We want a ready-to-fly 5-inch freestyle FPV quadcopter, 20,000 a year. Most will go to a hobby chain that sells under its own name, reopens the price every January and sends crash returns back to us. So it has to cost us under 150 euros to build, without battery. A pilot who breaks one corner of it must be able to replace that corner at the field with hand tools, with no soldering and without lifting the boards out.

It flies on a six-cell 22.2 V, 1.3 Ah pack, about 75 x 38 x 50 mm and 220 g, and also carries the owner's action camera, up to 160 g: 380 g altogether. I want 64 N of full thrust and 0.13 hours of hover with all that aboard. The craft itself stays under 450 g without battery. With propellers and antenna on, but no pack, it must fit a case compartment 340 x 340 x 90 mm. Video is analogue, and the pilot's camera must set anywhere from level to 40 degrees up. It's flown outdoors in dry weather, -10 to 40 °C, off dusty ground and grass.

Owners swap parts, so keep to the hobby's standards: propellers with a 5 mm bore, 7 mm thick at the hub, on M5; boards on 30.5 or 20 mm squares; a 19 mm wide camera; motor feet with four M3 on a 16 mm circle; an XT60 battery plug; an SMA video antenna. We have routing, turning, milling, presses, a moulding room, printers and a board line, and outside suppliers for castings, extrusions, rubber, springs, magnets, bearings, plating, cable and fasteners. Use what suits.

---

## What has to be lifted

I budget 423 g for the craft. With 380 g aboard it weighs 0.803 x 9.81 = 7.9 N. Each of four rotors carries 2.0 N in the hover and 16 N at full thrust, 8.1 times the weight in all. Full thrust is the frame's flight load. Crashes will exceed it, so the corner that breaks must be cheap and quick to change.

## Spacing the rotors round the body

| Choice | Option | At the brief's limits | Result |
|---|---|---|---|
| Rotor spacing | 160 mm square | tips pass the top plate's tail by under 1 mm | rejected |
| | 170 mm square | 6 mm there, about 40 mm between tips | chosen |
| Pack | under the body | needs legs over 50 mm; height passes 90 mm | rejected |
| | on top | 4.5 mm skids are enough | chosen |
| Frame | one plate with four arms | sheet over 195 mm square; one break scraps it all | rejected |
| | four separate arms | one arm fits every corner, turned over for the other hand | chosen |
| Sheet | carbon-fibre laminate | several times stiffer, but dear | rejected on price |
| | phenolic laminate | cheap, insulating, clear to radio; bends more | chosen |

The 40 mm between the tips also takes the 38 mm pack. The video antenna leans back between the rear rotors, 31° above level, so it doesn't set the height.

## An arm that pulls out

The arms are 12.5 x 5 mm, and their roots are clamped between a 2.5 mm bottom plate and a 2 mm clamp plate. The plates end 39.5 mm from the centre and the motor is at 120.2 mm, so the lever is 80.7 mm. The arm is about 13.3 mm wide there: 16 x 80.7 / (13.3 x 5² / 6) = 23 MPa, or 24 with its chamfers. Phenolic laminate breaks near 100 MPa, so a fall onto one arm can break it.

Two M3 screws hold each root. A fork, open toward the centre, passes round the board stack's screw. To change an arm, the pilot peels off the wire cover, snips the tie round the motor plugs, unscrews the motor and guard, removes the two root screws, slackens the stack screw and pulls. Spare ties come in the box.

## Thrust from the motor

At 16 N through a 0.0132 m² disc, ideal power is 16^1.5 / √(2 x 1.2 x 0.0132) = 360 W. At 60% efficiency that is 600 W, or 0.19 N m at 30,000 rpm.

A 22 x 7 mm stator wound for 1,800 rpm/V gives 60 / (2π x 1,800) x 35 A = 0.19 N m. It would turn at 40,000 rpm unloaded on 22.2 V; 30,000 takes 16.7 V, and whether the other 5.5 V cover the losses in windings, leads and pack must be worked out. Unrounded, the torque is 0.186 against 0.191 N m, 3% short. The controller's channels are rated at 45 A. Direct drive needs no reducer.

Two shielded 4 x 9 x 4 mm bearings sit against shoulders in the motor base. The shaft slides through them, so assembly puts no force through the balls. A screw and washer under the lower bearing hold the rotor down through an O-ring, which preloads the pair. That O-ring also takes the 16 N of thrust.

Fourteen magnets sit inside a steel ring. At 30,000 rpm each presses outward with 0.00047 kg x 3,142² x 0.0122 m = 57 N. The ring takes this, so the adhesive doesn't have to.

## The 20 mm between the decks

The speed controller is clamped to the frame on 2 mm nylon spacers. The flight controller floats on silicone grommets 6 mm above it, because it carries the inertial sensor. Its lock nuts end 18.1 mm above the clamp plate. The 27 mm outer standoffs leave 20 mm there, so 1.9 mm stays free above them; the screws' tips stand 0.4 mm higher, just beside the plate. Standoffs of 25 mm would put the nuts against the top plate's edge.

The pilot's camera turns between two side plates on M2 screws. A second screw on each side runs in a curved slot that stops it at 0 and 45°. At 45° its lower back corner still clears the bottom plate by over 1 mm.

## Materials and processes at 20,000 a year

| Pieces | Material | Process and what it asks |
|---|---|---|
| Arms, frame plates, camera plates | phenolic laminate | routed; rounded inside corners, drilled reliefs at the tab slots |
| Standoffs | aluminium 6061-T6 | turned, tapped, anodised |
| Guards, bumpers, lead guide, antenna mount, camera mount | TPU | injection moulded; draft, and loose cores for the antenna mount's slanted holes |
| Propellers | polycarbonate | injection moulded; bore drilled and reamed |
| Wire covers | polycarbonate | extruded channel, sawn |
| Aerial tubes | PA6 | sawn tube |
| Battery pad | EPDM | die-cut adhesive sheet |
| Motor base | aluminium 7075-T6 | turned, milled, anodised |
| Motor bell | aluminium 6061-T6 | turned, milled, anodised |
| Flux ring | mild steel S235 | turned from tube, painted |
| Shaft | stainless steel 420 | turned, hardened, ground |
| Three boards | FR4 | etched and assembled on our line |

TPU and polycarbonate stay tough at -10 °C. Metal sleeves carry the screws' force through the soft guards, bumpers and camera mount. We buy the wound stators, magnets, bearings, camera, video transmitter, receiver, antenna, connectors and fasteners.

## Leads and aerials

Three 20 AWG wires run along each arm, under a 21 mm cover near the motor. Each has a 3.5 mm bullet plug, and the three plugs are stacked and tied down at the arm's inner end. Two 12 AWG battery leads leave the controller, are tied to the clamp plate and again in the lead guide, and rise through a notch in the top plate's tail. The receiver hangs under the guide, 5.5 mm above the transmitter's shield can. Its two aerials run up splayed tubes. A 470 µF capacitor is soldered at the battery pads.

## Building it

The arms go on the bottom plate, then the clamp plate, screws, standoffs and bumpers. Finished motors follow with their guards. Next come the transmitter and speed controller. The motors are plugged in, and their plugs tied down, before the flight controller, lead guide, antenna mount and camera. The top plate and pad close the frame, and the camera mount is screwed on; the antenna and then the propellers go on last. Every lead's socket on the flight controller is on its top face.

## Against the brief

- **Mass under 450 g:** not shown. The 423 g is a budget, only 27 g under; the parts must be weighed before release. The motor plugs with their ties take 21 g of it, and the camera mount with its strap 11 g.
- **340 x 340 x 90 mm:** met, about 301 x 300 x 74 mm. The camera mount reaches only 47 mm.
- **64 N thrust:** not shown; the torque sum falls 3% short. A better propeller or a motor rated above 35 A must close the gap, then a test prove it. Full thrust needs 0.19 N m, against about 0.11 N m that the motor can hold, so it is for bursts.
- **0.13 h hover:** to be tested. Ideal hover power is 15.5 W a rotor. At about 37% overall efficiency, plus 7 W of electronics, the craft draws 175 W; 80% of 28.9 Wh then lasts 0.132 h, which leaves almost no margin. If it falls short, the craft must get lighter.
- **380 g payload:** met. It is included in these loads, and the top plate has slots for two battery straps. The action camera sits ahead of the pack on a TPU mount, held by a 12 mm strap that comes in the box and passes under the mount. Flat on the top plate, a camera 71 mm wide would reach about 5 mm into the front propellers' circles, and their tips turn level with that plate. The mount lifts it 12 mm, at least 11 mm above the blades; the arms' bending takes 2.7 mm of that at full thrust. It takes another mould, and its mass shortens a hover with almost nothing to spare.
- **Camera, level to 40°:** met, 0 to 45°.
- **Field repair:** met for an arm, guard or propeller, by the forked arm and taped cover, and for a motor by its plugs. Wires soldered straight through to the speed controller would rule out changing a motor at the field. Each motor's three wires carry 35 A through 40 A plugs, marked 1 to 3 because two swapped wires turn the rotor backward. The cover fills most of the arm's width, so it stops short of them; they add mass and cost.
- **Standard parts:** met: 5 mm bore, 7 mm hub and M5; boards on 30.5 and 20 mm; 19 mm camera; four M3 on 16 mm; XT60; SMA.
- **-10 to 40 °C, dust:** to be tested. The bearings have shields only and the boards are open, relying on the propellers' wash for cooling.
- **20,000 a year:** moulds, routed sheet and bar work suit it, but the machine hours for 80,000 motors, with four turned parts each, must still be added up.
- **150 euros:** not costed. Phenolic sheet, one arm for four corners and sawn covers serve it, but parts, assembly and crash returns must be priced before the chain gets an offer.

Known weak spots:

- **Arm stiffness.** With a modulus near 8 GPa, full thrust bends an arm 16 x 80.7³ / (3 x 8,000 x 130) = 2.7 mm. The flight controller's filters must be tuned round that flexing. This is what the cheaper sheet costs us. If tuning can't steady the craft in test flights, the arms must be thicker.
- **Battery current.** Four motors at 35 A draw 140 A through a 60 A plug, so full throttle is for bursts. An overheated plug can start a fire, and the pilot can't be relied on to end a burst. So the flight controller itself adds up the heat of successive bursts and cuts the current back to 60 A at a set limit; long full-throttle climbs are lost. Heating tests must still set that limit, and they hold up the release.
- **Rotor lift.** The O-ring gives a little under thrust; how far needs measuring, and a stiffer ring must follow if the bearings run loose.
- **Tip clearance.** In plan, the tips pass the antenna mount by under 3 mm, and the aerial tubes lean out over the rear propellers. Full thrust leans the rotors inward about 1 mm more; if anything touches, the mount must shrink and the tubes stand steeper.
- **No fuse or switch.** The radio disarms the motors and the plug isolates the craft.

design.py (build123d, millimetres) builds the pieces and their assembly, and ends with product, the parts list, where each made piece names the folder of its shop programs. Its other words: bodies: what moves as one, the first standing still; joins: how the copies of a body hold; joints: a tree, each at 0 in the pose drawn; holds_by: the pair that keeps a setting, or hand, or load; stops: copies that meet at the end of a range; cables: drawn only; order: each copy with the way it comes from, and how far; show: about six seconds of the product at work; yearly: how many are made in a year; spec: the ratings, loads, sizes and flows of such a product; drives: what moves each axis; tools: tool points with their payload; balances: it walks, flies, swims or balances; tolerances: datums, sizes and fits that matter, by piece. Part 1 of 2:

FILE: design.py
"""5-inch FPV freestyle quadcopter: true-X frame, four 2207 outrunners, six-cell supply, analogue video.
The nose points to -y; +x is the craft's left."""
import functools
import math

from build123d import *


# ---------------------------------------------------------------- frame
MOTOR_XY = 85
ARM_W, ARM_T, ROOT_W, ROOT_REACH, WAIST_R = 12.5, 5, 14.6, 39.5, 18
BOTTOM_T, CLAMP_T, TOP_T, SIDE_T, PAD_T = 2.5, 2, 2, 2, 2
SKID_H = 4.5
GUARD_FLOOR, GUARD_WALL, BUMPER_FLOOR, BUMPER_WALL, SOFT_PLAY, DRAFT = 1.5, 1.7, 1.5, 1.8, 0.1, 1
LIMITER_D, MOTOR_LIMITER_H, SOFT_PRESS = 4.5, 2, 0.3  # metal sleeves carry the screws' force through the TPU
LONG_POST, POST_D, COLLAR_D, COLLAR_H, POST_EDGE = 27, 5, 6, 5.5, 0.2
POST_THREAD, POST_FLANGE_D, POST_FLANGE_H = 8, 7, 1  # the flanges carry the lead guide and the antenna mount
SHORT_POST = LONG_POST - ARM_T - CLAMP_T
ARM_Z = SKID_H + GUARD_FLOOR
BOTTOM_Z, MOTOR_Z, TOP_Z = ARM_Z - BOTTOM_T, ARM_Z + ARM_T, ARM_Z + LONG_POST
DECK_Z = MOTOR_Z + CLAMP_T
POST_X, NOSE_POST_Y, MID_POST_Y, TAIL_POST_X, TAIL_POST_Y = 12.5, -65, 28.5, 11, 77.5
ARM_SCREW_XY = 23
STACK, SMALL_STACK = 30.5, 20  # the two standard board patterns
VTX_Y = 55
M3_HOLE, M2_HOLE, PRESS_NUT_HOLE, SHAFT_HOLE = 3.2, 2.2, 4.2, 7
BODY_X, DECK_Y, NECK_X, EAR_R = 15.8, 32.2, 13.8, 3.2
INSIDE_R = 1.2  # the least inside radius that the router leaves
EDGE_BREAK = 0.4
CAMERA_W = 19  # standard micro camera
TAB_YS, TAB_L, RELIEF_D = (-39, -47.5), 4.5, 1
TAB_PRESS, TAB_PLAY = 0.04, 0.2  # the camera plates' tabs are a push fit along their slots, and have play across them for the sheet's thickness
SLOT_X0, SLOT_X1 = 3, 8
# Top plate slots: y of the front end at the inner and outer edge, then of the rear end
SLOTS = [(-20, -18.5, -14.5, -13), (-8.5, -6.5, 10, 8), (16, 14.5, 21.5, 20), (33.5, 35, 39, 40.5), (42.5, 44, 53, 54.5), (58.5, 60, 71, 69)]
LIGHT_W, LIGHT_T, LIGHT_WINDOW = 16, 1, 11
COVER_FROM, COVER_L, COVER_W, COVER_TOP, COVER_H, COVER_WALL = 82, 21, 9.6, 7, 3.2, 1
LIFT_H, LIFT_ROOF = 12, 9  # the action camera's mount lifts it clear of the front propellers; its strap passes under the roof

# ---------------------------------------------------------------- motor, heights above the arm
MOTOR_D, MOTOR_H, SEAT_Z, SEAT_D = 28.5, 33, 18, 11.5
MOTOR_PCD = 16  # standard 22xx motor foot
FOOT_D, FOOT_T, SCALLOP_R, SCALLOP_AT = 22, 3.5, 3.8, 10.4
STATOR_D, STATOR_H, STATOR_Z, TEETH, POLES = 22, 7, 5.5, 12, 14
TUBE_D, TUBE_TOP, LEDGE_D, TUBE_BORE = 10.6, 14, 12, 8
BEARING_BORE, BEARING_D, BEARING_W, INNER_RING_D, BEARING_PRESS = 4, 9, 4, 5.6, 0.012  # 684 ZZ in seats of fit M6, against shoulders and with retaining compound
BEARING_ZS = (2.5, TUBE_TOP - BEARING_W)
JOURNAL_D = BEARING_BORE - 0.01  # slides through both inner rings with 0.002 to 0.015 of play
AIR_GAP, MAGNET_T, MAGNET_ARC, BOND = 0.2, 2, 21, 0.04
RING_BORE = STATOR_D + 2 * (AIR_GAP + MAGNET_T)
RING_Z, RING_TOP, BELL_RIM = 4.6, 14.2, 14.7
SPIGOT_BORE, SPIGOT_PRESS, COMB_H, COMB_PLAY = 24.6, 0.04, 1.5, 0.4  # the spigot ends in a comb that spaces the magnets; its play is in degrees
HUB_Z, HUB_BORE, HUB_PRESS, SHAFT_COLLAR_D = 15, 5.5, 0.02, 7  # both press fits of the bell take retaining compound
SHIM_D, SHIM_T, CORD, CORD_SQUEEZE = 5.5, 0.3, 1, 0.2  # the shim is picked from 0.2 to 0.6 for this squeeze, and keeps the O-ring off the shield
SHAFT_END_Z = BEARING_ZS[0] - SHIM_T - CORD + CORD_SQUEEZE
STUD_D, STUD_THREAD_Z, HOLLOW_D, HOLLOW_L, END_THREAD = 5, 23, 2.5, 8, 6  # M5 propeller shaft
WINDOWS, WINDOW_EDGE, LEAD_IN = 5, 0.25, 0.3

# ---------------------------------------------------------------- propeller
PROP_HUB_D, PROP_HUB_H, PROP_HUB_TAPER, BLADES = 13, 7, 0.1, 3
PROP_BORE = STUD_D  # the standard 5 mm propeller bore, reamed, centres the hub on the shaft's plain part
ROOT_BLEND = 1.5  # between blade and hub, since polycarbonate cracks at a sharp corner
# radius, then leading edge y and z, trailing edge y and z, thickness, and thickness of the trailing edge
BLADE = [(4, 3.3, 5.6, -3.9, 1.9, 3.2, 1.3), (10, 4.0, 5.9, -5.2, 1.1, 2.5, 1.2), (16, 5.0, 6.1, -6.6, 0.6, 1.9, 1.1), (23, 5.6, 6.2, -7.2, 0.6, 1.6, 1.1),
         (31, 5.6, 6.2, -6.7, 1.2, 1.5, 1), (39, 5.3, 6.2, -5.7, 2.2, 1.4, 0.5), (47, 4.8, 6.1, -4.8, 3.0, 1.3, 0.3), (54, 4.1, 5.9, -4.1, 3.6, 1.2, 0.3),
         (59, 3.3, 5.7, -3.7, 4.0, 1.2, 0.3), (62, 1.9, 5.4, -3.5, 4.2, 1.2, 0.3), (63.8, -0.2, 5.0, -3.4, 4.3, 1.1, 0.3), (64.7, -2.2, 4.6, -3.3, 4.4, 0.6, 0.3)]
BLADE_NOSE, BLADE_TAPER = 1.2, 0.25  # the elliptic nose's length in thicknesses, and the tapered tail's in chords
CAMBER, PROP_NUT_H = 0.05, 7.1
# name: side, end, way of turning seen from above (1 is anticlockwise), angle of the first blade
ROTORS = {"front right rotor": (-1, -1, -1, -1), "front left rotor": (1, -1, 1, 58), "rear left rotor": (1, 1, -1, 63), "rear right rotor": (-1, 1, 1, -12)}

# ---------------------------------------------------------------- electrics
PRESS_NUT_H, SPACER_H, NUT_FLATS, NUT_H, LOCK_NUT_H, BOARD_T = 1.5, 2, 5.5, 2.4, 4, 1.6
GROMMET_HOLE, GROMMET_D, GROMMET_SHORT, GROMMET_LONG, GROMMET_FITTED = 4, 6, 1.6, 4, 0.9  # the lock nuts are set to squeeze the flanges by a tenth
ESC_W, ESC_L, FC_W = 43, 42, 37
ESC_Z = DECK_Z + PRESS_NUT_H + SPACER_H  # clamped fast to the frame; only the flight controller floats
ESC_TOP = ESC_Z + BOARD_T
FC_Z = ESC_TOP + NUT_H + GROMMET_FITTED * GROMMET_LONG
FC_TOP = FC_Z + BOARD_T
PHASE_X, PHASE_YS, BATTERY_PAD, BATTERY_SLOT = 19.6, (2, 6, 10), (7.2, 17.9), (5.2, 3.2)
SOCKET_RIM, SOCKET_L, SOCKET_H, ESC_SOCKET_Y, FC_SOCKET_Y = 1, 4.3, 2.9, ESC_L / 2 - 0.7, FC_W / 2 - 0.7  # JST SH, ways 1 apart
# The sockets on top of the flight controller, no two of one size: ways, x, and the front (-1) or rear (1) edge
FC_SOCKETS = {"Harness": (8, -0.5, -1), "Camera": (3, 8.8, -1), "Light": (2, -9.3, -1), "Transmitter": (5, -5, 1), "Receiver": (4, 5, 1)}
SIGNAL_PLUG, PLUG_HEAD, PLUG_PRESS, CAMERA_SOCKET_Y, VTX_SOCKET = (5, 1.9, 3), 2, 0.04, 5, (-6.5, -14.4)  # JST SH, 4 ways
LIGHT_BOARD_PADS = [(x, -5.5) for x in (-5, -3)]
CAN_D, CAN_L, CAN_Y, CAN_PITCH, CAN_LEG, CAN_HOLE, CAN_HOLE_Y = 10, 16, 23, 5, 0.6, 0.8, 19.5
CUSHION_D, CUSHION_H, CUSHION_Y, CUSHION_SQUEEZE = 8, 2.2, 27.5, 0.2  # a rubber foot under the capacitor
CAN_Z = DECK_Z + CUSHION_H - CUSHION_SQUEEZE + CAN_D / 2
TIE_W, TIE_T, TIE_HEAD, TIE_Y, TIE_HOLE_X, LEAD_TIE_Y = 2.5, 1, (5, 4.7, 3.6), 25.3, 6.5, 60
VTX_T, VTX_CAN_H, VTX_SOCKET_H, RX_SIZE, RX_EDGE = 1.2, 2.8, 3.3, (13, 22, 4), 1.4
VTX_Z = ARM_Z + LOCK_NUT_H
PIVOT_Y, PIVOT_Z, CAMERA_TILT, TILT_MAX, LENS_D, LENS_REACH, CAMERA_BACK = -54, 20, 30, 45, 14, 11, 8.5
TILT_SLOT_R, CAMERA_THREAD = 6, 4  # the tilt slot and the depth of the camera's threads
SLEEVE_D, SLEEVE_H, SLEEVE_BORE, GUIDE_X, GUIDE_WALL = 9.4, 6, POST_D - SOFT_PRESS, 11, 1.5
TRAY_Z, TRAY_X, TRAY_FROM, TRAY_END, TRAY_FLARE, STRAP_GAP = 23.5, 6, 50, 68, 38, 2.5  # the rear battery strap passes between the lead guide and the top plate
RX_Y, RX_Z = TRAY_END - RX_SIZE[1] / 2, TRAY_Z - RX_SIZE[2]
MOUNT_H, MOUNT_TAIL_H = 6.5, 10.5
SMA_AT, SMA_TILT, SMA_WALL, SMA_D, SMA_FLATS = (0, 93.5, TOP_Z - 4.9), 31, 3, 6.35, 8  # SMA, 1/4-36
SMA_FLANGE, SMA_SCREW_PITCH = (16, 5.7, 1.6), 12.2  # the standard two-hole SMA flange
TUBE_AT, TUBE_RISE, TUBE_SPLAY, TUBE_DEEP = (12.3, 85.2, TOP_Z), 49, 49, 6
AERIAL_D, AERIAL_BORE, AERIAL_L, CAP_D, CAP_L = 3, 1.6, 41, 4.6, 17
PLUG_AT, PLUG_RISE, PLUG_LEAN, PLUG_W, PLUG_T, PLUG_PITCH, BOOT_L, PLUG_L = (1, 107.5, 52), 49, 8, 15.6, 8.2, 7.2, 10, 25  # XT60
SMA_HOLE, TUBE_SOCKET, WIRE_WAY, WIRE_WAY_D = SMA_D + 0.15, AERIAL_D - SOFT_PRESS, 5, 2
WIRE_D, LEAD_D = 1.8, 4  # 20 AWG and 12 AWG silicone wire
BULLET_D, BULLET_PIN, BULLET_DEEP, BULLET_SOCKET_L, BULLET_PLUG_L = 5.2, 3.5, 9, 13, 6  # the motors' bullet plugs, in their sleeves
BULLET_FROM, BULLET_TIE, BULLET_PITCH = 48, 52, BULLET_D + 0.1  # the tie's head stays outside the propeller's circle
BULLETS = [(-BULLET_PITCH / 2, BULLET_D / 2), (0, BULLET_D / 2 + BULLET_PITCH * math.sqrt(3) / 2), (BULLET_PITCH / 2, BULLET_D / 2)]  # across the arm, and above it
LEAD_Z, TRAY_LEAD_Z = ESC_TOP + LEAD_D / 2, TRAY_Z + GUIDE_WALL + LEAD_D / 2

CLOSE = (Align.CENTER, Align.CENTER, Align.MIN)


# ---------------------------------------------------------------- sketch helpers
def rounded(corners):
    """A face from corners (x, y) or (x, y, radius)."""
    points, edges, ends = [Vector(c[0], c[1]) for c in corners], [], []
    for k, (corner, p) in enumerate(zip(corners, points)):
        a, b = (points[k - 1] - p).normalized(), (points[(k + 1) % len(points)] - p).normalized()
        half, r = math.radians(a.get_angle(b)) / 2, corner[2] if len(corner) > 2 else 0
        if r and half < math.radians(89.9):
            ends.append((p + a * r / math.tan(half), p + (a + b).normalized() * (r / math.sin(half) - r), p + b * r / math.tan(half)))
        else:
            ends.append((p,))
    for k, here in enumerate(ends):
        if len(here) == 3:
            edges.append(Edge.make_three_point_arc(*here))
        if (ends[(k + 1) % len(ends)][0] - here[-1]).length > 1e-6:
            edges.append(Edge.make_line(here[-1], ends[(k + 1) % len(ends)][0]))
    face = Face(Wire(edges))
    return face if face.normal_at().Z > 0 else -face


def both_sides(half):
    """The corners of an outline that is symmetric about x = 0, from those of its left half."""
    return [*half, *((-c[0], *c[1:]) for c in reversed(half) if c[0])]


def pair(x, y):
    return [(-x, y), (x, y)]


def square(x, y=None, centre=0):
    y = x if y is None else y
    return pair(x, centre - y) + pair(x, centre + y)


def turned(profile):
    """A half section (radius, z), ready to be revolved about z."""
    return Plane.XZ * rounded(profile)


def chamfered_pin(d, z0, z1, edge):
    return [(0, z0), (d / 2 - edge, z0), (d / 2, z0 + edge), (d / 2, z1 - edge), (d / 2 - edge, z1), (0, z1)]


# ---------------------------------------------------------------- laminate plates
DIAGONAL = Rot(0, 0, 45)
SHANK, ROOT = ARM_W / math.sqrt(2), ROOT_W / math.sqrt(2)  # x - y along the edges of the arm's shank and root
LOBE = ROOT_REACH / math.sqrt(2)
WAIST_X = ROOT + WAIST_R * (math.sqrt(2) - 1)
PAD_R = 12.7
MOTOR_PAD = [(SHANK - PAD_R, -PAD_R, 3), (PAD_R, -PAD_R, PAD_R), (PAD_R, 6.4, 11), (6.8, 10.8, 3), (6, 20.8, 0.9), (-11.6, 10, 23), (-13, SHANK - 13, 3)]
NOSE = [(0, -71.3, 3), (9.3, -67.6, 2.5), (BODY_X, -69.3, EAR_R)]
TAIL = [(15, 81, EAR_R), (7, 81, 3), (0, 83, 3)]
FRONT_LOBE = [(2 * LOBE - DECK_Y, -DECK_Y, 5), (LOBE + ROOT / 2, ROOT / 2 - LOBE, 5)]
WAIST = [*FRONT_LOBE, (ROOT, 0, WAIST_R), *((x, -y, r) for x, y, r in reversed(FRONT_LOBE))]
NOSE_POSTS, MID_POSTS, TAIL_POSTS = pair(POST_X, NOSE_POST_Y), square(POST_X, MID_POST_Y), pair(TAIL_POST_X, TAIL_POST_Y)
ARM_SCREWS, STACK_SCREWS, VTX_SCREWS = square(ARM_SCREW_XY), square(STACK / 2), square(STACK / 2, centre=VTX_Y)
MOTOR_SCREWS = [(MOTOR_PCD / 2 * x, MOTOR_PCD / 2 * y) for x, y in ((1, 0), (0, 1), (-1, 0), (0, -1))]
TAB_SLOTS = [p for y in TAB_YS for p in pair((CAMERA_W + SIDE_T) / 2, y)]
TAB_SLOT_W, TAB_SLOT_L = SIDE_T + TAB_PLAY, TAB_L - TAB_PRESS
RELIEFS = [(x + dx, y + dy) for x, y in TAB_SLOTS for dx, dy in square(TAB_SLOT_W / 2 - 0.2, TAB_SLOT_L / 2 - 0.1)]


def slot_corners(rows, radius=1.5):
    return [[(s * SLOT_X0, a, radius), (s * SLOT_X1, b, radius), (s * SLOT_X1, d, radius), (s * SLOT_X0, c, radius)] for a, b, c, d in rows for s in (-1, 1)]


def hexagon_window(y, w, length, point):
    return rounded(both_sides([(0, y - length / 2, 1.8), (w / 2, y - length / 2 + point, 1.8), (w / 2, y + length / 2 - point, 1.8), (0, y + length / 2, 1.8)]))


def rims(plate):
    """The outline's edges on both faces of a flat piece."""
    faces = plate.faces().sort_by(Axis.Z)
    return faces[0].outer_wire().edges() + faces[-1].outer_wire().edges()


def make_arm():
    """One arm serves all four corners, turned over for the other hand. It lies along x, as do the fibres of its laminate."""
    root = [(DECK_Y - SHANK, DECK_Y, 4), (8.9, DECK_Y, 3), (8.9, 15, 3), (12.5, 11.5, 2), (12.5, 0.1, 1), (WAIST_X, 0.1, 0.8)]
    edge = [(WAIST_X, WAIST_X - ROOT, WAIST_R - 3), (31, 31 - ROOT, 10), (39, 39 - SHANK, 10)]
    along = DIAGONAL.inverse()
    with BuildPart() as arm:
        extrude(along * rounded([*root, *edge, *((MOTOR_XY + x, MOTOR_XY + y, r) for x, y, r in MOTOR_PAD)]), ARM_T)
        chamfer(rims(arm), EDGE_BREAK)
        with BuildSketch():
            SlotCenterPoint((0, 0), (STACK / math.sqrt(2), 0), M3_HOLE + 0.2)  # forked round the stack screw, so the arm pulls out with the boards in place
        extrude(amount=ARM_T, mode=Mode.SUBTRACT)
        with Locations(along):
            with Locations((ARM_SCREW_XY, ARM_SCREW_XY), (POST_X, MID_POST_Y)):
                Hole(M3_HOLE / 2)
            with Locations((MOTOR_XY, MOTOR_XY)):
                Hole(SHAFT_HOLE / 2)
                with Locations(MOTOR_SCREWS):
                    Hole(M3_HOLE / 2)
    return arm.part


def make_bottom_plate():
    ear_x, front, rear = STACK / 2 + EAR_R, VTX_Y - STACK / 2, VTX_Y + STACK / 2
    bay = [(NECK_X, DECK_Y, 1.5), (NECK_X, front - EAR_R, INSIDE_R), (ear_x, front - EAR_R, EAR_R), (ear_x, front + EAR_R, EAR_R), (NECK_X, front + EAR_R, INSIDE_R),
           (NECK_X, rear - EAR_R, INSIDE_R), (ear_x, rear - EAR_R, EAR_R), (ear_x, rear + EAR_R, 2.2), (TAIL[0][0], rear + EAR_R, INSIDE_R)]
    with BuildPart() as plate:
        extrude(rounded(both_sides([*NOSE, (BODY_X, -DECK_Y, 4), *WAIST, *bay, *TAIL])), BOTTOM_T)
        extrude(hexagon_window(-58.5, 12, 13, 3), BOTTOM_T, mode=Mode.SUBTRACT)
        extrude([hexagon_window(-42, 6, 12, 2), hexagon_window(VTX_Y, 10, 24, 4)], BOTTOM_T, mode=Mode.SUBTRACT)
        with BuildSketch():
            RectangleRounded(LIGHT_WINDOW, LIGHT_WINDOW, 1.5)  # the light shines through
            with Locations(TAB_SLOTS):
                Rectangle(TAB_SLOT_W, TAB_SLOT_L)
        extrude(amount=BOTTOM_T, mode=Mode.SUBTRACT)
        with Locations(RELIEFS):
            Hole(RELIEF_D / 2)
        with Locations(NOSE_POSTS + MID_POSTS + TAIL_POSTS + ARM_SCREWS + STACK_SCREWS + VTX_SCREWS + square(SMALL_STACK / 2) + square(SMALL_STACK / 2, centre=VTX_Y)):
            Hole(M3_HOLE / 2)
    return plate.part


def make_clamp_plate():
    with BuildPart() as plate:
        extrude(rounded(both_sides(WAIST)), CLAMP_T)
        with BuildSketch():
            with Locations((0, -25.5)):
                SlotOverall(15, 5)  # the light's plug and wires pass here
        extrude(amount=CLAMP_T, mode=Mode.SUBTRACT)
        extrude(hexagon_window(0, 10, 16, 4), CLAMP_T, mode=Mode.SUBTRACT)
        with Locations(MID_POSTS + square(SMALL_STACK / 2) + pair(TIE_HOLE_X, TIE_Y)):
            Hole(M3_HOLE / 2)
        with Locations(ARM_SCREWS + STACK_SCREWS):
            Hole(PRESS_NUT_HOLE / 2)
    return plate.part


def make_top_plate():
    fork = [(0, -51.5), (8.8, -51.5, 7), (8.8, -68.4, 3.3), (BODY_X, -68.4, 3.3), (BODY_X, -25.5, 4), (NECK_X, -22, 4)]
    bulge = [(NECK_X, 22, 4), (BODY_X + 0.3, 25.5, 5), (BODY_X + 0.3, 31.5, 5), (NECK_X, 35, 4)]
    tail = [(NECK_X, 72, 6), (14.4, 75, 6), (14.4, 81, 3.2), (9.2, 81, INSIDE_R), (7.6, 85.5, 1.6), (4.6, 85.5, 1.4), (4.6, 75, 3), (0, 75)]
    with BuildPart() as plate:
        extrude(rounded(both_sides(fork[1:] + bulge + tail[:-1])), TOP_T)
        chamfer(rims(plate), EDGE_BREAK)  # spares the straps, and the battery leads in the tail's notch
        extrude([rounded(slot) for slot in slot_corners(SLOTS)], TOP_T, mode=Mode.SUBTRACT)
        with BuildSketch():
            with Locations(TAB_SLOTS):
                Rectangle(TAB_SLOT_W, TAB_SLOT_L)
        extrude(amount=TOP_T, mode=Mode.SUBTRACT)
        with Locations(RELIEFS):
            Hole(RELIEF_D / 2)
        with Locations(NOSE_POSTS + MID_POSTS + TAIL_POSTS):
            Hole(M3_HOLE / 2)
    return plate.part


def make_camera_plate():
    """Drawn flat: x is the craft's y, and y the height above the bottom plate."""
    front, rear, pivot = -61, -33.5, (PIVOT_Y, PIVOT_Z - ARM_Z)
    tabs = [(y + s * TAB_L / 2, s) for y in sorted(TAB_YS) for s in (-1, 1)]
    lower = [c for y, s in tabs for c in ((y, 0), (y, 0.1 - BOTTOM_T, 0.5))[::-s]]
    upper = [c for y, s in reversed(tabs) for c in ((y, LONG_POST), (y, LONG_POST + TOP_T - 0.1, 0.5))[::s]]
    back = [(rear, 0, 0.5), (rear, 4, 2), (rear - 6, 9, 6), (rear - 6, 18, 6), (rear, 23, 2), (rear, LONG_POST, 0.5)]
    nose = [(-55, LONG_POST, 2), (front, 20, 6), (front, 4, 4), (-58, 0, 1)]
    with BuildPart() as plate:
        extrude(rounded(lower + back + upper + nose), SIDE_T)
        with Locations([(y + s * 0.7, z) for y, s in tabs for z in (0.3, LONG_POST - 0.3)]):
            Hole(0.85)  # clears the roots of the tabs
        extrude([rounded([(-50.5, 3, INSIDE_R), (-40.5, 3, INSIDE_R), (-45, 11, INSIDE_R)]), rounded([(-50, 24, INSIDE_R), (-45.5, 17.5, INSIDE_R), (-41, 24, INSIDE_R)])], SIDE_T, mode=Mode.SUBTRACT)
        with Locations(pivot):
            Hole(M2_HOLE / 2)
        with BuildSketch():
            SlotArc(Edge.make_circle(TILT_SLOT_R, Plane((*pivot, 0)), 270 - TILT_MAX + 1, 270 - 1), M2_HOLE)  # its ends stop the tilt
        extrude(amount=SIDE_T, mode=Mode.SUBTRACT)
    return plate.part


def pad_corners():
    notch = [(NECK_X, MID_POST_Y - 3.6, 0.6), (POST_X - 3.4, MID_POST_Y - 3.6, 3.4), (POST_X - 3.4, MID_POST_Y + 3.6, 3.4), (NECK_X, MID_POST_Y + 3.6, 0.6)]
    return both_sides([(0, -16.5, 4), (NECK_X, -9.5, 2), *notch, (NECK_X, 55.5, 2), (10, 59, 2), (0, 56, 4)])


def make_battery_pad():
    with BuildPart() as pad:
        extrude(rounded(pad_corners()), PAD_T)
        extrude([rounded(slot) for slot in slot_corners(SLOTS[1:5])], PAD_T, mode=Mode.SUBTRACT)
    return pad.part


# ---------------------------------------------------------------- standoffs, wire covers, aerial tubes
def standoff_ends(length, neck):
    """From the foot and from the head to the waist. The collars are knurled; with a neck, the head has a flange under it in place of its collar."""
    waist, collar, flange, seat = POST_D / 2, COLLAR_D / 2, POST_FLANGE_D / 2, length - neck
    foot = [(collar - POST_EDGE, 0), (collar, POST_EDGE), (collar, COLLAR_H), (waist, COLLAR_H + 1)]
    head = [(waist - LEAD_IN, length), (waist, length - LEAD_IN), (waist, seat), (flange, seat), (flange, seat - POST_FLANGE_H), (waist, seat - POST_FLANGE_H - 1)]
    return foot, head if neck else [(r, length - z) for r, z in foot]


def standoff(length, neck=0):
    foot, head = standoff_ends(length, neck)
    with BuildPart() as post:
        revolve(turned([(0, 0), *foot, *reversed(head), (0, length)]), Axis.Z)
        Hole(2.5 / 2)  # tap drill for M3
        with Locations((0, 0, 0), (0, 0, length)):
            Cylinder(3 / 2, 2 * POST_THREAD, mode=Mode.SUBTRACT)
    return post.part


def make_nose_standoff():
    return standoff(LONG_POST)


def make_deck_standoff():
    return standoff(SHORT_POST)


def make_guide_standoff():
    return standoff(SHORT_POST, SLEEVE_H)


def make_tail_standoff():
    return standoff(LONG_POST, MOUNT_H)


def cover_section():
    inner = 3 * WIRE_D / 2 + 0.2
    return both_sides([(COVER_TOP / 2, COVER_H, 1), (COVER_W / 2, 0), (inner + 0.5, 0), (inner, COVER_H - COVER_WALL, 0.5)])


def make_wire_cover():
    with BuildPart() as cover:
        extrude(Plane.YZ * rounded(cover_section()), COVER_L, dir=(1, 0, 0))
    return cover.part


def make_aerial_tube():
    with BuildPart() as tube:
        Cylinder(AERIAL_D / 2, AERIAL_L, align=CLOSE)
        Hole(AERIAL_BORE / 2)
    return tube.part


# ---------------------------------------------------------------- moulded TPU pieces
def grown(corners, by):
    """The corners of an anticlockwise outline, moved outward."""
    points, moved = [Vector(c[0], c[1]) for c in corners], []
    for k, (corner, p) in enumerate(zip(corners, points)):
        a, b = (p - points[k - 1]).normalized(), (points[(k + 1) % len(points)] - p).normalized()
        q = p + Vector(a.Y + b.Y, -a.X - b.X) * (by / (1 + a.dot(b)))
        moved.append((q.X, q.Y, corner[2] + math.copysign(1, a.cross(b).Z) * by if len(corner) > 2 else 0))
    return moved


def drafted(corners, z, height, draft=DRAFT, by=0):
    """Two sections for a loft: the outline at z, and the narrower one that the draft leaves above or below it."""
    return [Pos(0, 0, z) * rounded(grown(corners, by)), Pos(0, 0, z + height) * rounded(grown(corners, by - abs(height) * math.tan(math.radians(draft))))]


GUARD_PLAN = [*MOTOR_PAD, (-25, SHANK - 25), (SHANK - 25, -25)]


def guard_skin():
    """The guard before it is hollowed, about the motor's axis; z = 0 is the arm's underside."""
    with BuildPart() as skin:
        loft(drafted(GUARD_PLAN, ARM_T, -ARM_T - GUARD_FLOOR, 2 * DRAFT, GUARD_WALL + SOFT_PLAY), ruled=True)
        split(bisect_by=Plane((-8.1, -8.1, 0), z_dir=(1, 1, 0.08)))
        with Locations((0, 0, -GUARD_FLOOR)):
            Cone(4.2, 4.9, SKID_H, align=(Align.CENTER, Align.CENTER, Align.MAX))  # skid
        with Locations([(x, y, -MOTOR_LIMITER_H) for x, y in MOTOR_SCREWS]):
            Cone(2.9, 3, MOTOR_LIMITER_H - GUARD_FLOOR, align=CLOSE)  # pads that keep the screws' tips off the winding
    return skin.part


def make_arm_guard_a():
    skin = guard_skin()
    with BuildPart() as guard:
        add(skin)
        loft(drafted(GUARD_PLAN, ARM_T, -ARM_T, by=SOFT_PLAY + 0.05), ruled=True, mode=Mode.SUBTRACT)
        with Locations(MOTOR_SCREWS):
            Hole((LIMITER_D - SOFT_PRESS) / 2)
        Cone(2.5, 2.8, ARM_Z, align=(Align.CENTER, Align.CENTER, Align.MAX), mode=Mode.SUBTRACT)  # reaches the shaft screw
    return guard.part


def make_arm_guard_b():
    return mirror(make_arm_guard_a(), Plane.YZ)


def bumper_plan(end):
    """The plate's end, the bumper's reach, and its screws: at the nose (-1) or the tail (1)."""
    if end < 0:
        return both_sides([*NOSE, (BODY_X, -50)]), both_sides([(25, -90), (25, -61), (8, -61, 2), (0, -66, 2)]), NOSE_POSTS
    return both_sides([(TAIL[0][0], 65), *TAIL]), both_sides([(0, 77, 2), (7, 74, 2), (25, 74), (25, 100)]), TAIL_POSTS


def bumper_skin(end):
    plate, reach, _ = bumper_plan(end)
    with BuildPart() as skin:
        loft(drafted(plate, BOTTOM_T, -BOTTOM_T - BUMPER_FLOOR, 2 * DRAFT, BUMPER_WALL + SOFT_PLAY), ruled=True)
        loft(drafted(reach, BOTTOM_T, -BOTTOM_T - BUMPER_FLOOR, 3 * DRAFT), ruled=True, mode=Mode.INTERSECT)
    return skin.part


def bumper(end):
    """z = 0 is the bottom plate's underside."""
    (plate, _, screws), skin = bumper_plan(end), bumper_skin(end)
    with BuildPart() as guard:
        add(skin)
        loft(drafted(plate, BOTTOM_T, -BOTTOM_T, by=SOFT_PLAY), ruled=True, mode=Mode.SUBTRACT)
        with Locations(screws):
            Hole((LIMITER_D - SOFT_PRESS) / 2)
    return guard.part


def make_nose_bumper():
    return bumper(-1)


def make_tail_bumper():
    return bumper(1)


def make_camera_mount():
    """For the action camera; z = 0 is the top plate's upper face. The strap's way is open below, and the screws' bay above."""
    with BuildPart() as mount:
        loft(drafted(both_sides([(18.2, -51, 3), (18.2, -22.4, 3)]), 0, LIFT_H), ruled=True)
        loft(drafted(both_sides([(16, -32, 2), (16, -24.5, 2)]), LIFT_H, MOTOR_LIMITER_H - LIFT_H), ruled=True, mode=Mode.SUBTRACT)
        loft(drafted(both_sides([(25, -48.5), (25, -34)]), 0, LIFT_ROOF), ruled=True, mode=Mode.SUBTRACT)
        with Locations(MID_POSTS[:2]):
            Hole((LIMITER_D - SOFT_PRESS) / 2)
    return mount.part


FLARE = math.tan(math.radians(TRAY_FLARE))
TROUGH_Z, TROUGH_X = TRAY_Z + GUIDE_WALL, TRAY_X - GUIDE_WALL * (math.hypot(1, FLARE) - FLARE)


def trough_section(x, z, top):
    return both_sides([(x, z), (x + (top - z) * FLARE, top)])


def guide_underside():
    """All that lies under the lead guide: it falls from the sleeves to the tray, whose sides flare."""
    sleeve, rim, behind = TOP_Z - SLEEVE_H, TOP_Z - STRAP_GAP - 0.6, MID_POST_Y + SLEEVE_D / 2 + 1
    with BuildPart() as under:
        extrude(Plane.YZ * rounded([(behind, 0), (100, 0), (100, rim), (behind + 2, rim), (behind, sleeve)]), 40, both=True)
        extrude(Plane.XZ * rounded(trough_section(TRAY_X, TRAY_Z, TOP_Z)), 100, both=True, mode=Mode.SUBTRACT)
        extrude(Plane.YZ * rounded([(0, 0), (100, 0), (100, TRAY_Z), (TRAY_FROM, TRAY_Z), (TRAY_FROM - 5, sleeve), (0, sleeve)]), 40, both=True)
    return under.part


def make_lead_guide():
    """An open tray: the battery leads are tied down in it, and the receiver under it, clear of the video transmitter."""
    x, front, rear, under = POST_X + SLEEVE_D / 2, MID_POST_Y - SLEEVE_D / 2, MID_POST_Y + SLEEVE_D / 2, guide_underside()
    opening = both_sides([(8.4, 15), (8.4, rear + 1), (TROUGH_X + 2.4, rear + 3), (TROUGH_X + 2.4, TRAY_FROM - 5), (TROUGH_X, TRAY_FROM)])
    with BuildPart() as guide:
        loft(drafted(both_sides([(x, front, 4.6), (x, rear, 4.6), (GUIDE_X + 0.3, rear, 1.2), (GUIDE_X + 0.3, TRAY_END, 1)]), TRAY_Z, TOP_Z - TRAY_Z), ruled=True)
        add(under, mode=Mode.SUBTRACT)
        extrude(Plane.YZ * rounded([(rear + 0.5, TOP_Z), (rear + 1, TOP_Z - STRAP_GAP), (100, TOP_Z - STRAP_GAP), (100, TOP_Z)]), 40, both=True, mode=Mode.SUBTRACT)
        extrude(Plane.XZ.offset(-rear - 3) * rounded(trough_section(TROUGH_X, TROUGH_Z, TOP_Z)), TRAY_END, dir=(0, 1, 0), mode=Mode.SUBTRACT)
        loft(drafted(opening, TOP_Z, TRAY_Z - TOP_Z), ruled=True, mode=Mode.SUBTRACT)
        with BuildSketch(Plane.XY.offset(TRAY_Z)):
            with Locations(pair(RX_SIZE[0] / 2 + TIE_T * 0.7, LEAD_TIE_Y)):
                Rectangle(TIE_T * 1.4, TIE_W + 0.3)  # for the tie
        extrude(amount=SLEEVE_H, mode=Mode.SUBTRACT)
        with Locations(pair(POST_X, MID_POST_Y)):
            Hole(SLEEVE_BORE / 2)
    return guide.part


SMA_PLANE = Plane(SMA_AT, x_dir=(1, 0, 0), z_dir=(0, math.cos(math.radians(SMA_TILT)), math.sin(math.radians(SMA_TILT))))


def tube_plane(side):
    rise, splay = math.radians(TUBE_RISE), math.radians(TUBE_SPLAY)
    return Plane((side * TUBE_AT[0], *TUBE_AT[1:]), z_dir=(side * math.cos(rise) * math.sin(splay), math.cos(rise) * math.cos(splay), math.sin(rise)))


SMA_SCREWS = pair(SMA_SCREW_PITCH / 2, 0)


def mount_underside():
    """All that lies under the antenna mount, with the notch that guides the battery leads and the pocket that keys the SMA socket's flange."""
    low, step, inside, (w, h, _) = TOP_Z - MOUNT_TAIL_H, TOP_Z - MOUNT_H, SMA_PLANE.offset(-SMA_WALL), SMA_FLANGE
    with BuildPart() as under:
        loft(drafted(both_sides([(LEAD_D + 0.5, 60), (LEAD_D + 0.5, 100)]), low - 1, MOUNT_TAIL_H + 1, 3 * DRAFT), ruled=True)
        split(bisect_by=inside, keep=Keep.BOTTOM)
        extrude(inside * rounded(both_sides([(w / 2, -h / 2 - SOFT_PLAY, 1.5), (w / 2 + 0.3, 9)])), -12)
        extrude(Plane.YZ * rounded([(50, 0), (120, 0), (120, low), (89, low), (84, step), (50, step)]), 40, both=True)
    return under.part


def mount_blank():
    outline, under = [(15.6, 72.6, 4.4), (17.8, 85.5, 4), (7.5, 97, 2)], mount_underside()
    with BuildPart() as mount:
        loft(drafted(both_sides(outline), TOP_Z - MOUNT_TAIL_H, MOUNT_TAIL_H), ruled=True)
        split(bisect_by=SMA_PLANE, keep=Keep.BOTTOM)
        add(under, mode=Mode.SUBTRACT)
        with Locations(TAIL_POSTS):
            Hole(SLEEVE_BORE / 2)
    return mount.part


def tube_socket(reach):
    """Half section of an aerial tube's socket: the way for its wire, the shoulder, the grip, and the lead-in, which runs out to reach."""
    way, grip, mouth = WIRE_WAY_D / 2, TUBE_SOCKET / 2, TUBE_SOCKET / 2 + LEAD_IN
    return [(0, -TUBE_DEEP - WIRE_WAY), (way, -TUBE_DEEP - WIRE_WAY), (way, -TUBE_DEEP), (grip, -TUBE_DEEP), (grip, -1.6), (mouth, -0.9), (mouth, reach), (0, reach)]


def make_antenna_mount():
    blank = mount_blank()
    with BuildPart() as mount:
        add(blank)
        with Locations(SMA_PLANE):
            Cylinder(SMA_HOLE / 2, 2 * SMA_WALL, mode=Mode.SUBTRACT)
            with Locations(SMA_SCREWS):
                Cylinder(M2_HOLE / 2, 2 * SMA_WALL, mode=Mode.SUBTRACT)
        for plane in (tube_plane(-1), tube_plane(1)):
            revolve(plane * turned(tube_socket(TUBE_DEEP)), Axis(plane.origin, plane.z_dir), mode=Mode.SUBTRACT)
    return mount.part


# ---------------------------------------------------------------- propeller
def blade_point(row, s, side):
    """A point of a blade section, s of the chord behind the leading edge: on its back (1), its camber line (0) or its face (-1)."""
    r, lead_y, lead_z, trail_y, trail_z, thick, edge = row
    chord, t = lead_y - trail_y, 1 - s
    nose, tail = max(0, 1 - s / min(BLADE_NOSE * thick / chord, 1 - BLADE_TAPER)), max(0, 1 - t / BLADE_TAPER)
    height = (thick - (thick - edge) * tail ** 2) * math.sqrt(1 - nose ** 2)
    return Vector(r, trail_y + chord * t, trail_z + (lead_z - trail_z) * t + CAMBER * chord * 4 * t ** 1.3 * (1 - t ** 1.3) + side * height / 2)


def blade_section(row, count=10):
    """A cambered aerofoil with a round nose and a tapered tail."""
    points = [blade_point(row, (k / count) ** 2, math.copysign(1, k)) for k in range(-count, count + 1)]
    return Wire([Edge.make_spline(points, parameters=list(range(len(points)))), Edge.make_line(points[-1], points[0])])


@functools.cache
def propeller_blank():
    radius, arc = PROP_HUB_D / 2, 360 / BLADES
    with BuildPart() as sector:
        with Locations(Pos(0, 0, -PROP_HUB_H) * Rot(0, 0, -arc / 2)):
            Cone(radius - 2 * PROP_HUB_TAPER, radius + PROP_HUB_TAPER, 3 * PROP_HUB_H, arc, align=None)  # overlong, so that the blend runs out through the hub's faces
        add(Solid.make_loft([blade_section(row) for row in BLADE]))
        fillet(sector.faces().filter_by(GeomType.CONE)[0].inner_wires()[0].edges(), ROOT_BLEND)
        with Locations((0, 0, -PROP_HUB_H), (0, 0, PROP_HUB_H)):
            Cylinder(2 * radius, PROP_HUB_H, align=CLOSE, mode=Mode.SUBTRACT)
    with BuildPart() as propeller:
        add([sector.part.rotate(Axis.Z, k * arc, transform=True) for k in range(BLADES)])
    return propeller.part


def make_propeller_ccw():
    blank = propeller_blank()
    with BuildPart() as propeller:
        add(blank)
        Hole(PROP_BORE / 2)  # for the M5 shaft
    return propeller.part


def make_propeller_cw():
    return mirror(make_propeller_ccw(), Plane.XZ)


# ---------------------------------------------------------------- motor
def base_profile():
    """Outside, from the foot up to the tube's end."""
    tube = (TUBE_D - BOND) / 2
    return [(FOOT_D / 2 - 0.2, 0), (FOOT_D / 2, 0.2), (FOOT_D / 2, FOOT_T - 0.2), (FOOT_D / 2 - 0.2, FOOT_T), (LEDGE_D / 2, FOOT_T), (LEDGE_D / 2, STATOR_Z),
            (tube, STATOR_Z), (tube, TUBE_TOP - LEAD_IN), (tube - 0.15, TUBE_TOP)]


def base_bore():
    """From the tube's end down through both bearing seats."""
    seat, low, high = (BEARING_D - BEARING_PRESS) / 2, BEARING_ZS[0] + BEARING_W, BEARING_ZS[1]
    return [(seat + 0.15, TUBE_TOP), (seat, TUBE_TOP - LEAD_IN), (seat, high), (TUBE_BORE / 2, high), (TUBE_BORE / 2, low), (seat, low), (seat, LEAD_IN), (seat + LEAD_IN, 0)]


def make_motor_base():
    with BuildPart() as base:
        revolve(turned(base_profile() + base_bore()), Axis.Z)
        with PolarLocations(SCALLOP_AT, 4, 45):
            Hole(SCALLOP_R)  # the wires leave here
        with Locations(MOTOR_SCREWS):
            Hole(3 / 2)
    return base.part


def bell_outside():
    """From the propeller's seat down to the rim."""
    return [(SEAT_D / 2, SEAT_Z), (SEAT_D / 2 + 0.3, SEAT_Z - 0.5), (MOTOR_D / 2 - 1.2, BELL_RIM + 0.7), (MOTOR_D / 2, BELL_RIM), (MOTOR_D / 2, RING_TOP)]


MAGNET_TOP = STATOR_Z + STATOR_H


def bell_spigot():
    spigot, end = (RING_BORE + SPIGOT_PRESS) / 2, MAGNET_TOP - COMB_H
    return [(spigot, RING_TOP), (spigot, end + LEAD_IN), (spigot - 0.15, end)]


def bell_inside():
    return [(SPIGOT_BORE / 2, MAGNET_TOP - COMB_H), (SPIGOT_BORE / 2, RING_TOP), (10, HUB_Z), (HUB_BORE / 2 + LEAD_IN, HUB_Z), (HUB_BORE / 2, HUB_Z + LEAD_IN), (HUB_BORE / 2, SEAT_Z)]


def bell_windows():
    """A wide and a narrow window; the bell has five of each."""
    wide = rounded([(5.5, 0, 1.8), (11.2, -4.9, 1.5), (12.3, 0, 8), (11.2, 4.9, 1.5)])
    narrow = rounded([(6.5, -1.15, 1.15), (12.1, -1.55, 1.3), (12.1, 1.55, 1.3), (6.5, 1.15, 1.15)])
    return [wide, Rot(0, 0, 180 / WINDOWS) * narrow]


def magnet_notch():
    """The gap between two teeth of the comb, about the x axis."""
    slope = math.tan(math.radians(MAGNET_ARC + COMB_PLAY) / 2)
    return rounded([(x, side * slope * x) for x, side in ((9.5, -1), (15.5, -1), (15.5, 1), (9.5, 1))])


def make_motor_bell():
    with BuildPart() as bell:
        revolve(turned(bell_outside() + bell_spigot() + bell_inside()), Axis.Z)
        extrude([Rot(0, 0, k * 360 / WINDOWS) * window for k in range(WINDOWS) for window in bell_windows()], SEAT_Z, mode=Mode.SUBTRACT)
        crown = max(bell.faces().filter_by(GeomType.CONE), key=lambda face: (len(face.inner_wires()), face.bounding_box().max.Z))
        chamfer([edge for edge in crown.edges() if edge.geom_type not in (GeomType.CIRCLE, GeomType.LINE)], WINDOW_EDGE)
        extrude([Rot(0, 0, k * 360 / POLES) * magnet_notch() for k in range(POLES)], MAGNET_TOP, mode=Mode.SUBTRACT)
    return bell.part


def make_flux_ring():
    bore, edge = RING_BORE / 2, LEAD_IN / 2
    with BuildPart() as ring:
        revolve(turned([(bore, RING_Z + edge), (bore + edge, RING_Z), (MOTOR_D / 2 - LEAD_IN, RING_Z), (MOTOR_D / 2, RING_Z + LEAD_IN), (MOTOR_D / 2, RING_TOP),
                        (bore + edge, RING_TOP), (bore, RING_TOP - LEAD_IN)]), Axis.Z)
    return ring.part


def shaft_ends(stock=0):
    """From the lower end and from the tip to the collar's rim, with that grinding stock on the journal and the bell's seat."""
    journal, seat, stud, shoulder, collar = JOURNAL_D / 2 + stock, (HUB_BORE + HUB_PRESS) / 2 + stock, STUD_D / 2, INNER_RING_D / 2 - 0.1, SHAFT_COLLAR_D / 2
    lower = [(JOURNAL_D / 2 - 0.15, SHAFT_END_Z), (journal, SHAFT_END_Z + LEAD_IN + 2 * stock), (journal, TUBE_TOP), (shoulder, TUBE_TOP), (shoulder, TUBE_TOP + 0.3), (collar, TUBE_TOP + 0.3)]
    upper = [(stud - 0.5, MOTOR_H), (stud, MOTOR_H - 0.5), (stud, SEAT_Z - 0.1), (seat, SEAT_Z - 0.6 - 2 * stock), (seat, HUB_Z), (collar, HUB_Z)]
    return lower, upper


def make_motor_shaft():
    lower, upper = shaft_ends()
    with BuildPart() as shaft:
        revolve(turned([(0, SHAFT_END_Z), *lower, *reversed(upper), (0, MOTOR_H)]), Axis.Z)
        with Locations((0, 0, MOTOR_H)):
            Hole(HOLLOW_D / 2, HOLLOW_L)
        with Locations((0, 0, SHAFT_END_Z)):
            Cylinder(2.5 / 2, END_THREAD, align=CLOSE, mode=Mode.SUBTRACT)  # M2.5
            Cylinder(2.05 / 2, END_THREAD + 1.5, align=CLOSE, mode=Mode.SUBTRACT)
    return shaft.part


@functools.cache
def make_stator_core():
    with BuildPart() as core:
        with BuildSketch(Plane.XY.offset(STATOR_Z)):
            Circle(STATOR_D / 2)
            Circle(STATOR_D / 2 - 0.7, mode=Mode.SUBTRACT)
            with PolarLocations(STATOR_D / 2, TEETH, 180 / TEETH):
                Rectangle(3, 1.4, mode=Mode.SUBTRACT)
            with PolarLocations(8.3, TEETH):
                Rectangle(4.6, 1.8)
            Circle(6.4)
            Circle(TUBE_D / 2, mode=Mode.SUBTRACT)
        extrude(amount=STATOR_H)
    return core.part


def make_stator_winding():
    middle = STATOR_Z + STATOR_H / 2
    with BuildPart() as coil:
        for r, wide, turn in ((6.6, 3.2, 1.1), (9.9, 4.8, 1.5)):
            with BuildSketch(Plane.YZ.offset(r)):
                with Locations((0, middle)):
                    RectangleRounded(wide, STATOR_H + 2 * turn, turn)
        loft(ruled=True)
        with Locations((0, 0, middle)):
            Box(STATOR_D, 1.8, STATOR_H, mode=Mode.SUBTRACT)
    with BuildPart() as winding:
        with PolarLocations(0, TEETH):
            add(coil.part)
        revolve(turned([(7, STATOR_Z - 1.5), (7.8, STATOR_Z - 1.5), (7.8, STATOR_Z - 0.7), (7, STATOR_Z - 0.7)]), Axis.Z)  # the links between the coils
    return winding.part


def make_magnet():
    """Centred on the x axis."""
    inner, outer = STATOR_D / 2 + AIR_GAP, (RING_BORE - BOND) / 2
    with BuildPart() as magnet:
        revolve(Rot(0, 0, -MAGNET_ARC / 2) * turned([(inner, STATOR_Z), (outer, STATOR_Z), (outer, MAGNET_TOP), (inner, MAGNET_TOP)]), Axis.Z, MAGNET_ARC)
    return magnet.part


def make_balancing_putty():
    """Each rotor is spun on a balancing machine and trimmed to grade G6.3 (0.04 g mm); the dab's place and size differ from one to the next."""
    outer = (RING_BORE - BOND) / 2
    with BuildPart() as dab:
        revolve(turned([(outer - 1, STATOR_Z), (outer, RING_Z + 0.2), (outer, STATOR_Z)]), Axis.Z, MAGNET_ARC)
    return dab.part


# ---------------------------------------------------------------- standard parts
def ring(bore, outside, height, edge=0):
    with BuildPart() as part:
        revolve(turned(chamfered_pin(outside, 0, height, edge) if edge else [(0, 0), (outside / 2, 0), (outside / 2, height), (0, height)]), Axis.Z)
        Hole(bore / 2)
    return part.part


def screw(d, length, head_d, head_h, key, button=True):
    crown = [(head_d / 2, 0.15 * head_h), (0.42 * head_d, 0.75 * head_h, 0.3 * head_d), (key * 0.62, head_h)] if button else [(head_d / 2, 0.9 * head_h), (head_d / 2 - 0.1 * head_h, head_h)]
    with BuildPart() as part:
        revolve(turned([(0, -length), (0.38 * d, -length), (d / 2, 0.12 * d - length), (d / 2, 0), (head_d / 2, 0), *crown, (0, head_h)]), Axis.Z)
        with BuildSketch(Plane.XY.offset(head_h)):
            RegularPolygon(key / 2, 6, major_radius=False)
        extrude(amount=-0.6 * head_h, mode=Mode.SUBTRACT)
    return part.part


def m3_screw(length):
    return screw(3, length, 5.7, 1.65, 2)  # ISO 7380

def hexagon_nut(d, flats, hexagon_h, height=0, flange_d=0):
    """With a height, it has the crown of a nylon insert."""
    corner = flats / math.sqrt(3)
    with BuildPart() as nut:
        with BuildSketch():
            RegularPolygon(flats / 2, 6, major_radius=False)
        extrude(amount=hexagon_h)
        revolve(turned(chamfered_pin(2 * corner + 0.2, 0, hexagon_h, corner + 0.1 - flats / 2)), Axis.Z, mode=Mode.INTERSECT)
        if height:
            revolve(turned([(0, hexagon_h), (0.47 * flats, hexagon_h), (0.47 * flats, height, 0.1 * flats), (0, height)]), Axis.Z)
        if flange_d:
            revolve(turned([(0, 0), (flange_d / 2, 0), (flange_d / 2, 1), (flats / 2 - 0.2, 1.9), (0, 1.9)]), Axis.Z)
        Hole(d / 2)
    return nut.part


def make_press_nut():
    with BuildPart() as nut:
        Cylinder(6.3 / 2, PRESS_NUT_H, align=CLOSE)
        Cylinder(PRESS_NUT_HOLE / 2, 0.9, align=(Align.CENTER, Align.CENTER, Align.MAX))
        Hole(3 / 2)
    return nut.part


def make_o_ring():
    with BuildPart() as seal:
        Torus((BEARING_BORE + CORD) / 2, CORD / 2)
    return seal.part


def make_grommet():
    """z = 0 is the board's face under the long flange."""
    r, neck, low = GROMMET_D / 2, GROMMET_HOLE / 2, -BOARD_T - GROMMET_SHORT
    with BuildPart() as grommet:
        revolve(turned([(1.5, low), (r, low, 0.5), (r, -BOARD_T), (neck, -BOARD_T), (neck, 0), (r, 0), (r, GROMMET_LONG, 0.5), (1.5, GROMMET_LONG)]), Axis.Z)
    return grommet.part


# ---------------------------------------------------------------- boards
def esc_corners():
    ear, edge = STACK / 2 + 3.6, PHASE_YS[-1] + 2.2
    quarter = [(ESC_W / 2, edge, 0.8), (ear, edge + 1, 1), (ear, ESC_L / 2 - 1.5, 3), (11.5, ESC_L / 2 - 1.5, 1), (10.5, ESC_L / 2, 1)]
    return both_sides([*((x, -y, r) for x, y, r in reversed(quarter)), *quarter])


def fc_corners():
    return both_sides([(FC_W / 2, -FC_W / 2, 3), (FC_W / 2, FC_W / 2, 3)])


def light_corners():
    return both_sides([(LIGHT_W / 2, -LIGHT_W / 2, 1.5), (LIGHT_W / 2, LIGHT_W / 2, 1.5)])


def stack_board(corners, hole):
    with BuildPart() as board:
        extrude(rounded(corners), BOARD_T)
        with Locations(STACK_SCREWS):
            Hole(hole / 2)
    return board.part


def make_speed_controller():
    blank = stack_board(esc_corners(), M3_HOLE)
    with BuildPart() as board:
        add(blank)
        with BuildSketch():
            with Locations(pair(*BATTERY_PAD)):
                SlotOverall(*BATTERY_SLOT)  # plated, and filled with solder
        extrude(amount=BOARD_T, mode=Mode.SUBTRACT)
        with Locations(pair(CAN_PITCH / 2, CAN_HOLE_Y)):
            Hole(CAN_HOLE / 2)  # plated, for the capacitor's legs
    return board.part


def make_flight_controller():
    return stack_board(fc_corners(), GROMMET_HOLE)


def make_light_board():
    with BuildPart() as board:
        extrude(rounded(light_corners()), LIGHT_T)
    return board.part


# ---------------------------------------------------------------- bought units
def board_socket(ways):
    """Its mouth is at y = 0 and opens to -y."""
    with BuildPart() as socket:
        Box(ways + 2 * SOCKET_RIM, SOCKET_L, SOCKET_H, align=(Align.CENTER, Align.MIN, Align.MIN))
        with Locations((0, 0, 0.5)):
            Box(ways + SOCKET_RIM, 3, SOCKET_H - 1, align=(Align.CENTER, Align.MIN, Align.MIN), mode=Mode.SUBTRACT)
    return socket.part


def board_plug(ways):
    with BuildPart() as plug:
        with Locations((0, 0, 0.5)):
            Box(ways + SOCKET_RIM + PLUG_PRESS, 3, SOCKET_H - 1, align=(Align.CENTER, Align.MIN, Align.MIN))
        with Locations((0, 0, 0.2)):
            Box(ways + 2 * SOCKET_RIM, PLUG_HEAD, SOCKET_H - 0.4, align=(Align.CENTER, Align.MAX, Align.MIN))
    return plug.part


def make_signal_plug():
    """z = 0 is the socket's mouth."""
    w, t, deep = SIGNAL_PLUG
    with BuildPart() as plug:
        Box(w + PLUG_PRESS, t, deep, align=(Align.CENTER, Align.CENTER, Align.MAX))
        Box(w + 0.8, t + 0.4, PLUG_HEAD, align=CLOSE)
    return plug.part


def make_capacitor():
    """Its legs are bent toward +y, to stand in the board's holes."""
    r, bend, tip = CAN_D / 2, CAN_HOLE_Y - CAN_Y, CAN_Z - ESC_Z + 0.8
    with BuildPart() as can:
        revolve(turned([(0, 0), (r, 0, 0.6), (r, 1.8), (r - 0.4, 2.4), (r, 3), (r, CAN_L, 0.6), (0, CAN_L)]), Axis.Z)
        for x, _ in pair(CAN_PITCH / 2, 0):
            with BuildLine() as leg:
                FilletPolyline((x, 0, 0), (x, 0, bend), (x, tip, bend), radius=1.2)
            with BuildSketch():
                with Locations((x, 0)):
                    Circle(CAN_LEG / 2)
            sweep(path=leg.line)
    return can.part


def make_capacitor_cushion():
    """z = 0 is its adhesive face."""
    with BuildPart() as foot:
        revolve(turned([(0, 0), (CUSHION_D / 2, 0), (CUSHION_D / 2, -CUSHION_H, 0.6), (0, -CUSHION_H)]), Axis.Z)
    return foot.part


def tie_loop(bundle, more):
    """The taut outline round the circles, which are listed from the lowest up."""
    circles, normals = both_sides(bundle), []
    for (x, z, r), (x1, z1, r1) in zip(circles, circles[1:] + circles[:1]):
        angle = math.atan2(z1 - z, x1 - x) - math.acos((r - r1) / math.hypot(x1 - x, z1 - z))
        normals.append(Vector(math.cos(angle), math.sin(angle)))
    corners = [Vector(x, z) + (a + b) * ((r + more) / (1 + a.dot(b))) for (x, z, r), a, b in zip(circles, normals[-1:] + normals, normals)]
    return rounded([(p.X, p.Y, r + more) for p, (_, _, r) in zip(corners, circles)])


def cable_tie(bundle):
    """Drawn tight round a bundle of circles (x, height, radius), which is symmetric about x = 0; y is the height."""
    outside, inside = tie_loop(bundle, TIE_T), tie_loop(bundle, 0)
    with BuildPart() as tie:
        extrude(outside, TIE_W / 2, both=True)
        with Locations((0, max(z + r for _, z, r in bundle), 0)):
            Box(TIE_HEAD[0], TIE_HEAD[2], TIE_HEAD[1], align=(Align.CENTER, Align.MIN, Align.CENTER))
        extrude(inside, TIE_W, both=True, mode=Mode.SUBTRACT)
    return tie.part


def make_cable_tie():
    """Through the clamp plate, and round the capacitor and the battery lead on each side of it."""
    return cable_tie([(TIE_HOLE_X - TIE_T - 0.1, MOTOR_Z + 0.1, 0.1), (BATTERY_PAD[0], LEAD_Z, LEAD_D / 2), (0, CAN_Z, CAN_D / 2)])


def make_lead_tie():
    """Through the lead guide's sides, round the battery leads in it and the receiver under it."""
    side = RX_SIZE[0] / 2
    return cable_tie([(side - RX_EDGE, RX_Z + RX_EDGE, RX_EDGE), (side - 0.1, TROUGH_Z + (side - TROUGH_X) / FLARE, 0.1), (LEAD_D / 2, TRAY_LEAD_Z, LEAD_D / 2)])


def make_plug_tie():
    """Round the arm and the three motor sockets on it; height 0 is the arm's upper face."""
    edge = ARM_W / 2 - 0.1
    return cable_tie([(edge, 0.1 - ARM_T, 0.1), (edge, -0.1, 0.1), (*BULLETS[2], BULLET_D / 2), (*BULLETS[1], BULLET_D / 2)])


def make_video_transmitter():
    ear, side = STACK / 2 + 2.9, NECK_X
    with BuildPart() as unit:
        half = [(11.5, ear - 1.5, 1), (12.5, ear, 1), (ear, ear, 2.8), (ear, 12.2, 2), (side, 10.5, 2)]
        extrude(rounded(both_sides([*((x, -y, r) for x, y, r in half), *reversed(half)])), VTX_T)
        with Locations(STACK_SCREWS):
            Hole(M3_HOLE / 2)
        with Locations((0, 0, VTX_T)):
            Box(22, 24, VTX_CAN_H, align=CLOSE)  # shield can
        with Locations((0, 14.4, VTX_T), (*VTX_SOCKET, VTX_T)):
            Box(6, 4, VTX_SOCKET_H, align=CLOSE)  # MMCX socket and signal socket
        with Locations((*VTX_SOCKET, VTX_T + VTX_SOCKET_H)):
            Box(*SIGNAL_PLUG, align=(Align.CENTER, Align.CENTER, Align.MAX), mode=Mode.SUBTRACT)
    return unit.part


def make_receiver():
    with BuildPart() as unit:
        with BuildSketch(Plane.XZ):
            RectangleRounded(RX_SIZE[0], RX_SIZE[2], RX_EDGE, align=(Align.CENTER, Align.MIN))
        extrude(amount=RX_SIZE[1] / 2, both=True)
    return unit.part


LENS_RIM = [(5, LENS_REACH - 1.4), (5, LENS_REACH - 2), (0, LENS_REACH - 2)]  # held behind the barrel's lip
CAMERA_SCREWS = [Pos(side * CAMERA_W / 2, y, 0) * Rot(0, 90 * side, 0) for side in (-1, 1) for y in (0, -TILT_SLOT_R)]


def make_camera():
    """About its pivot, looking along z."""
    with BuildPart() as camera:
        with BuildSketch(Plane.XY.offset(-CAMERA_BACK)):
            RectangleRounded(CAMERA_W, CAMERA_W, 2.5)
        extrude(amount=CAMERA_BACK + 2.5)
        chamfer(camera.edges().group_by(Axis.Z)[0], 0.8)
        r = LENS_D / 2
        revolve(turned([(0, 0), (r + 0.3, 0), (r + 0.3, 4.5), (6, 4.5), (6, 6), (r, 6.5), (r, LENS_REACH, 0.5), (4.9, LENS_REACH), (4.5, LENS_REACH - 1.4), *LENS_RIM]), Axis.Z)  # M12 lens and its lock ring
        with Locations((0, 0, 2.8)):
            with PolarLocations(r + 0.5, 24):
                Cylinder(0.55, 2, align=CLOSE, mode=Mode.SUBTRACT)  # the lock ring's flutes
        with Locations(CAMERA_SCREWS):
            Cylinder(2 / 2, 2 * CAMERA_THREAD, mode=Mode.SUBTRACT)
        with Locations((0, CAMERA_SOCKET_Y, -CAMERA_BACK)):
            Box(*SIGNAL_PLUG, align=CLOSE, mode=Mode.SUBTRACT)  # socket
    return camera.part


def make_camera_glass():
    with BuildPart() as glass:
        with BuildSketch(Plane.XZ):
            with BuildLine():
                Polyline((0, LENS_REACH - 0.2), *reversed(LENS_RIM), (4.5, LENS_REACH - 1.4))
                RadiusArc((4.5, LENS_REACH - 1.4), (0, LENS_REACH - 0.2), -9.1)
            make_face()
        revolve(axis=Axis.Z)
    return glass.part
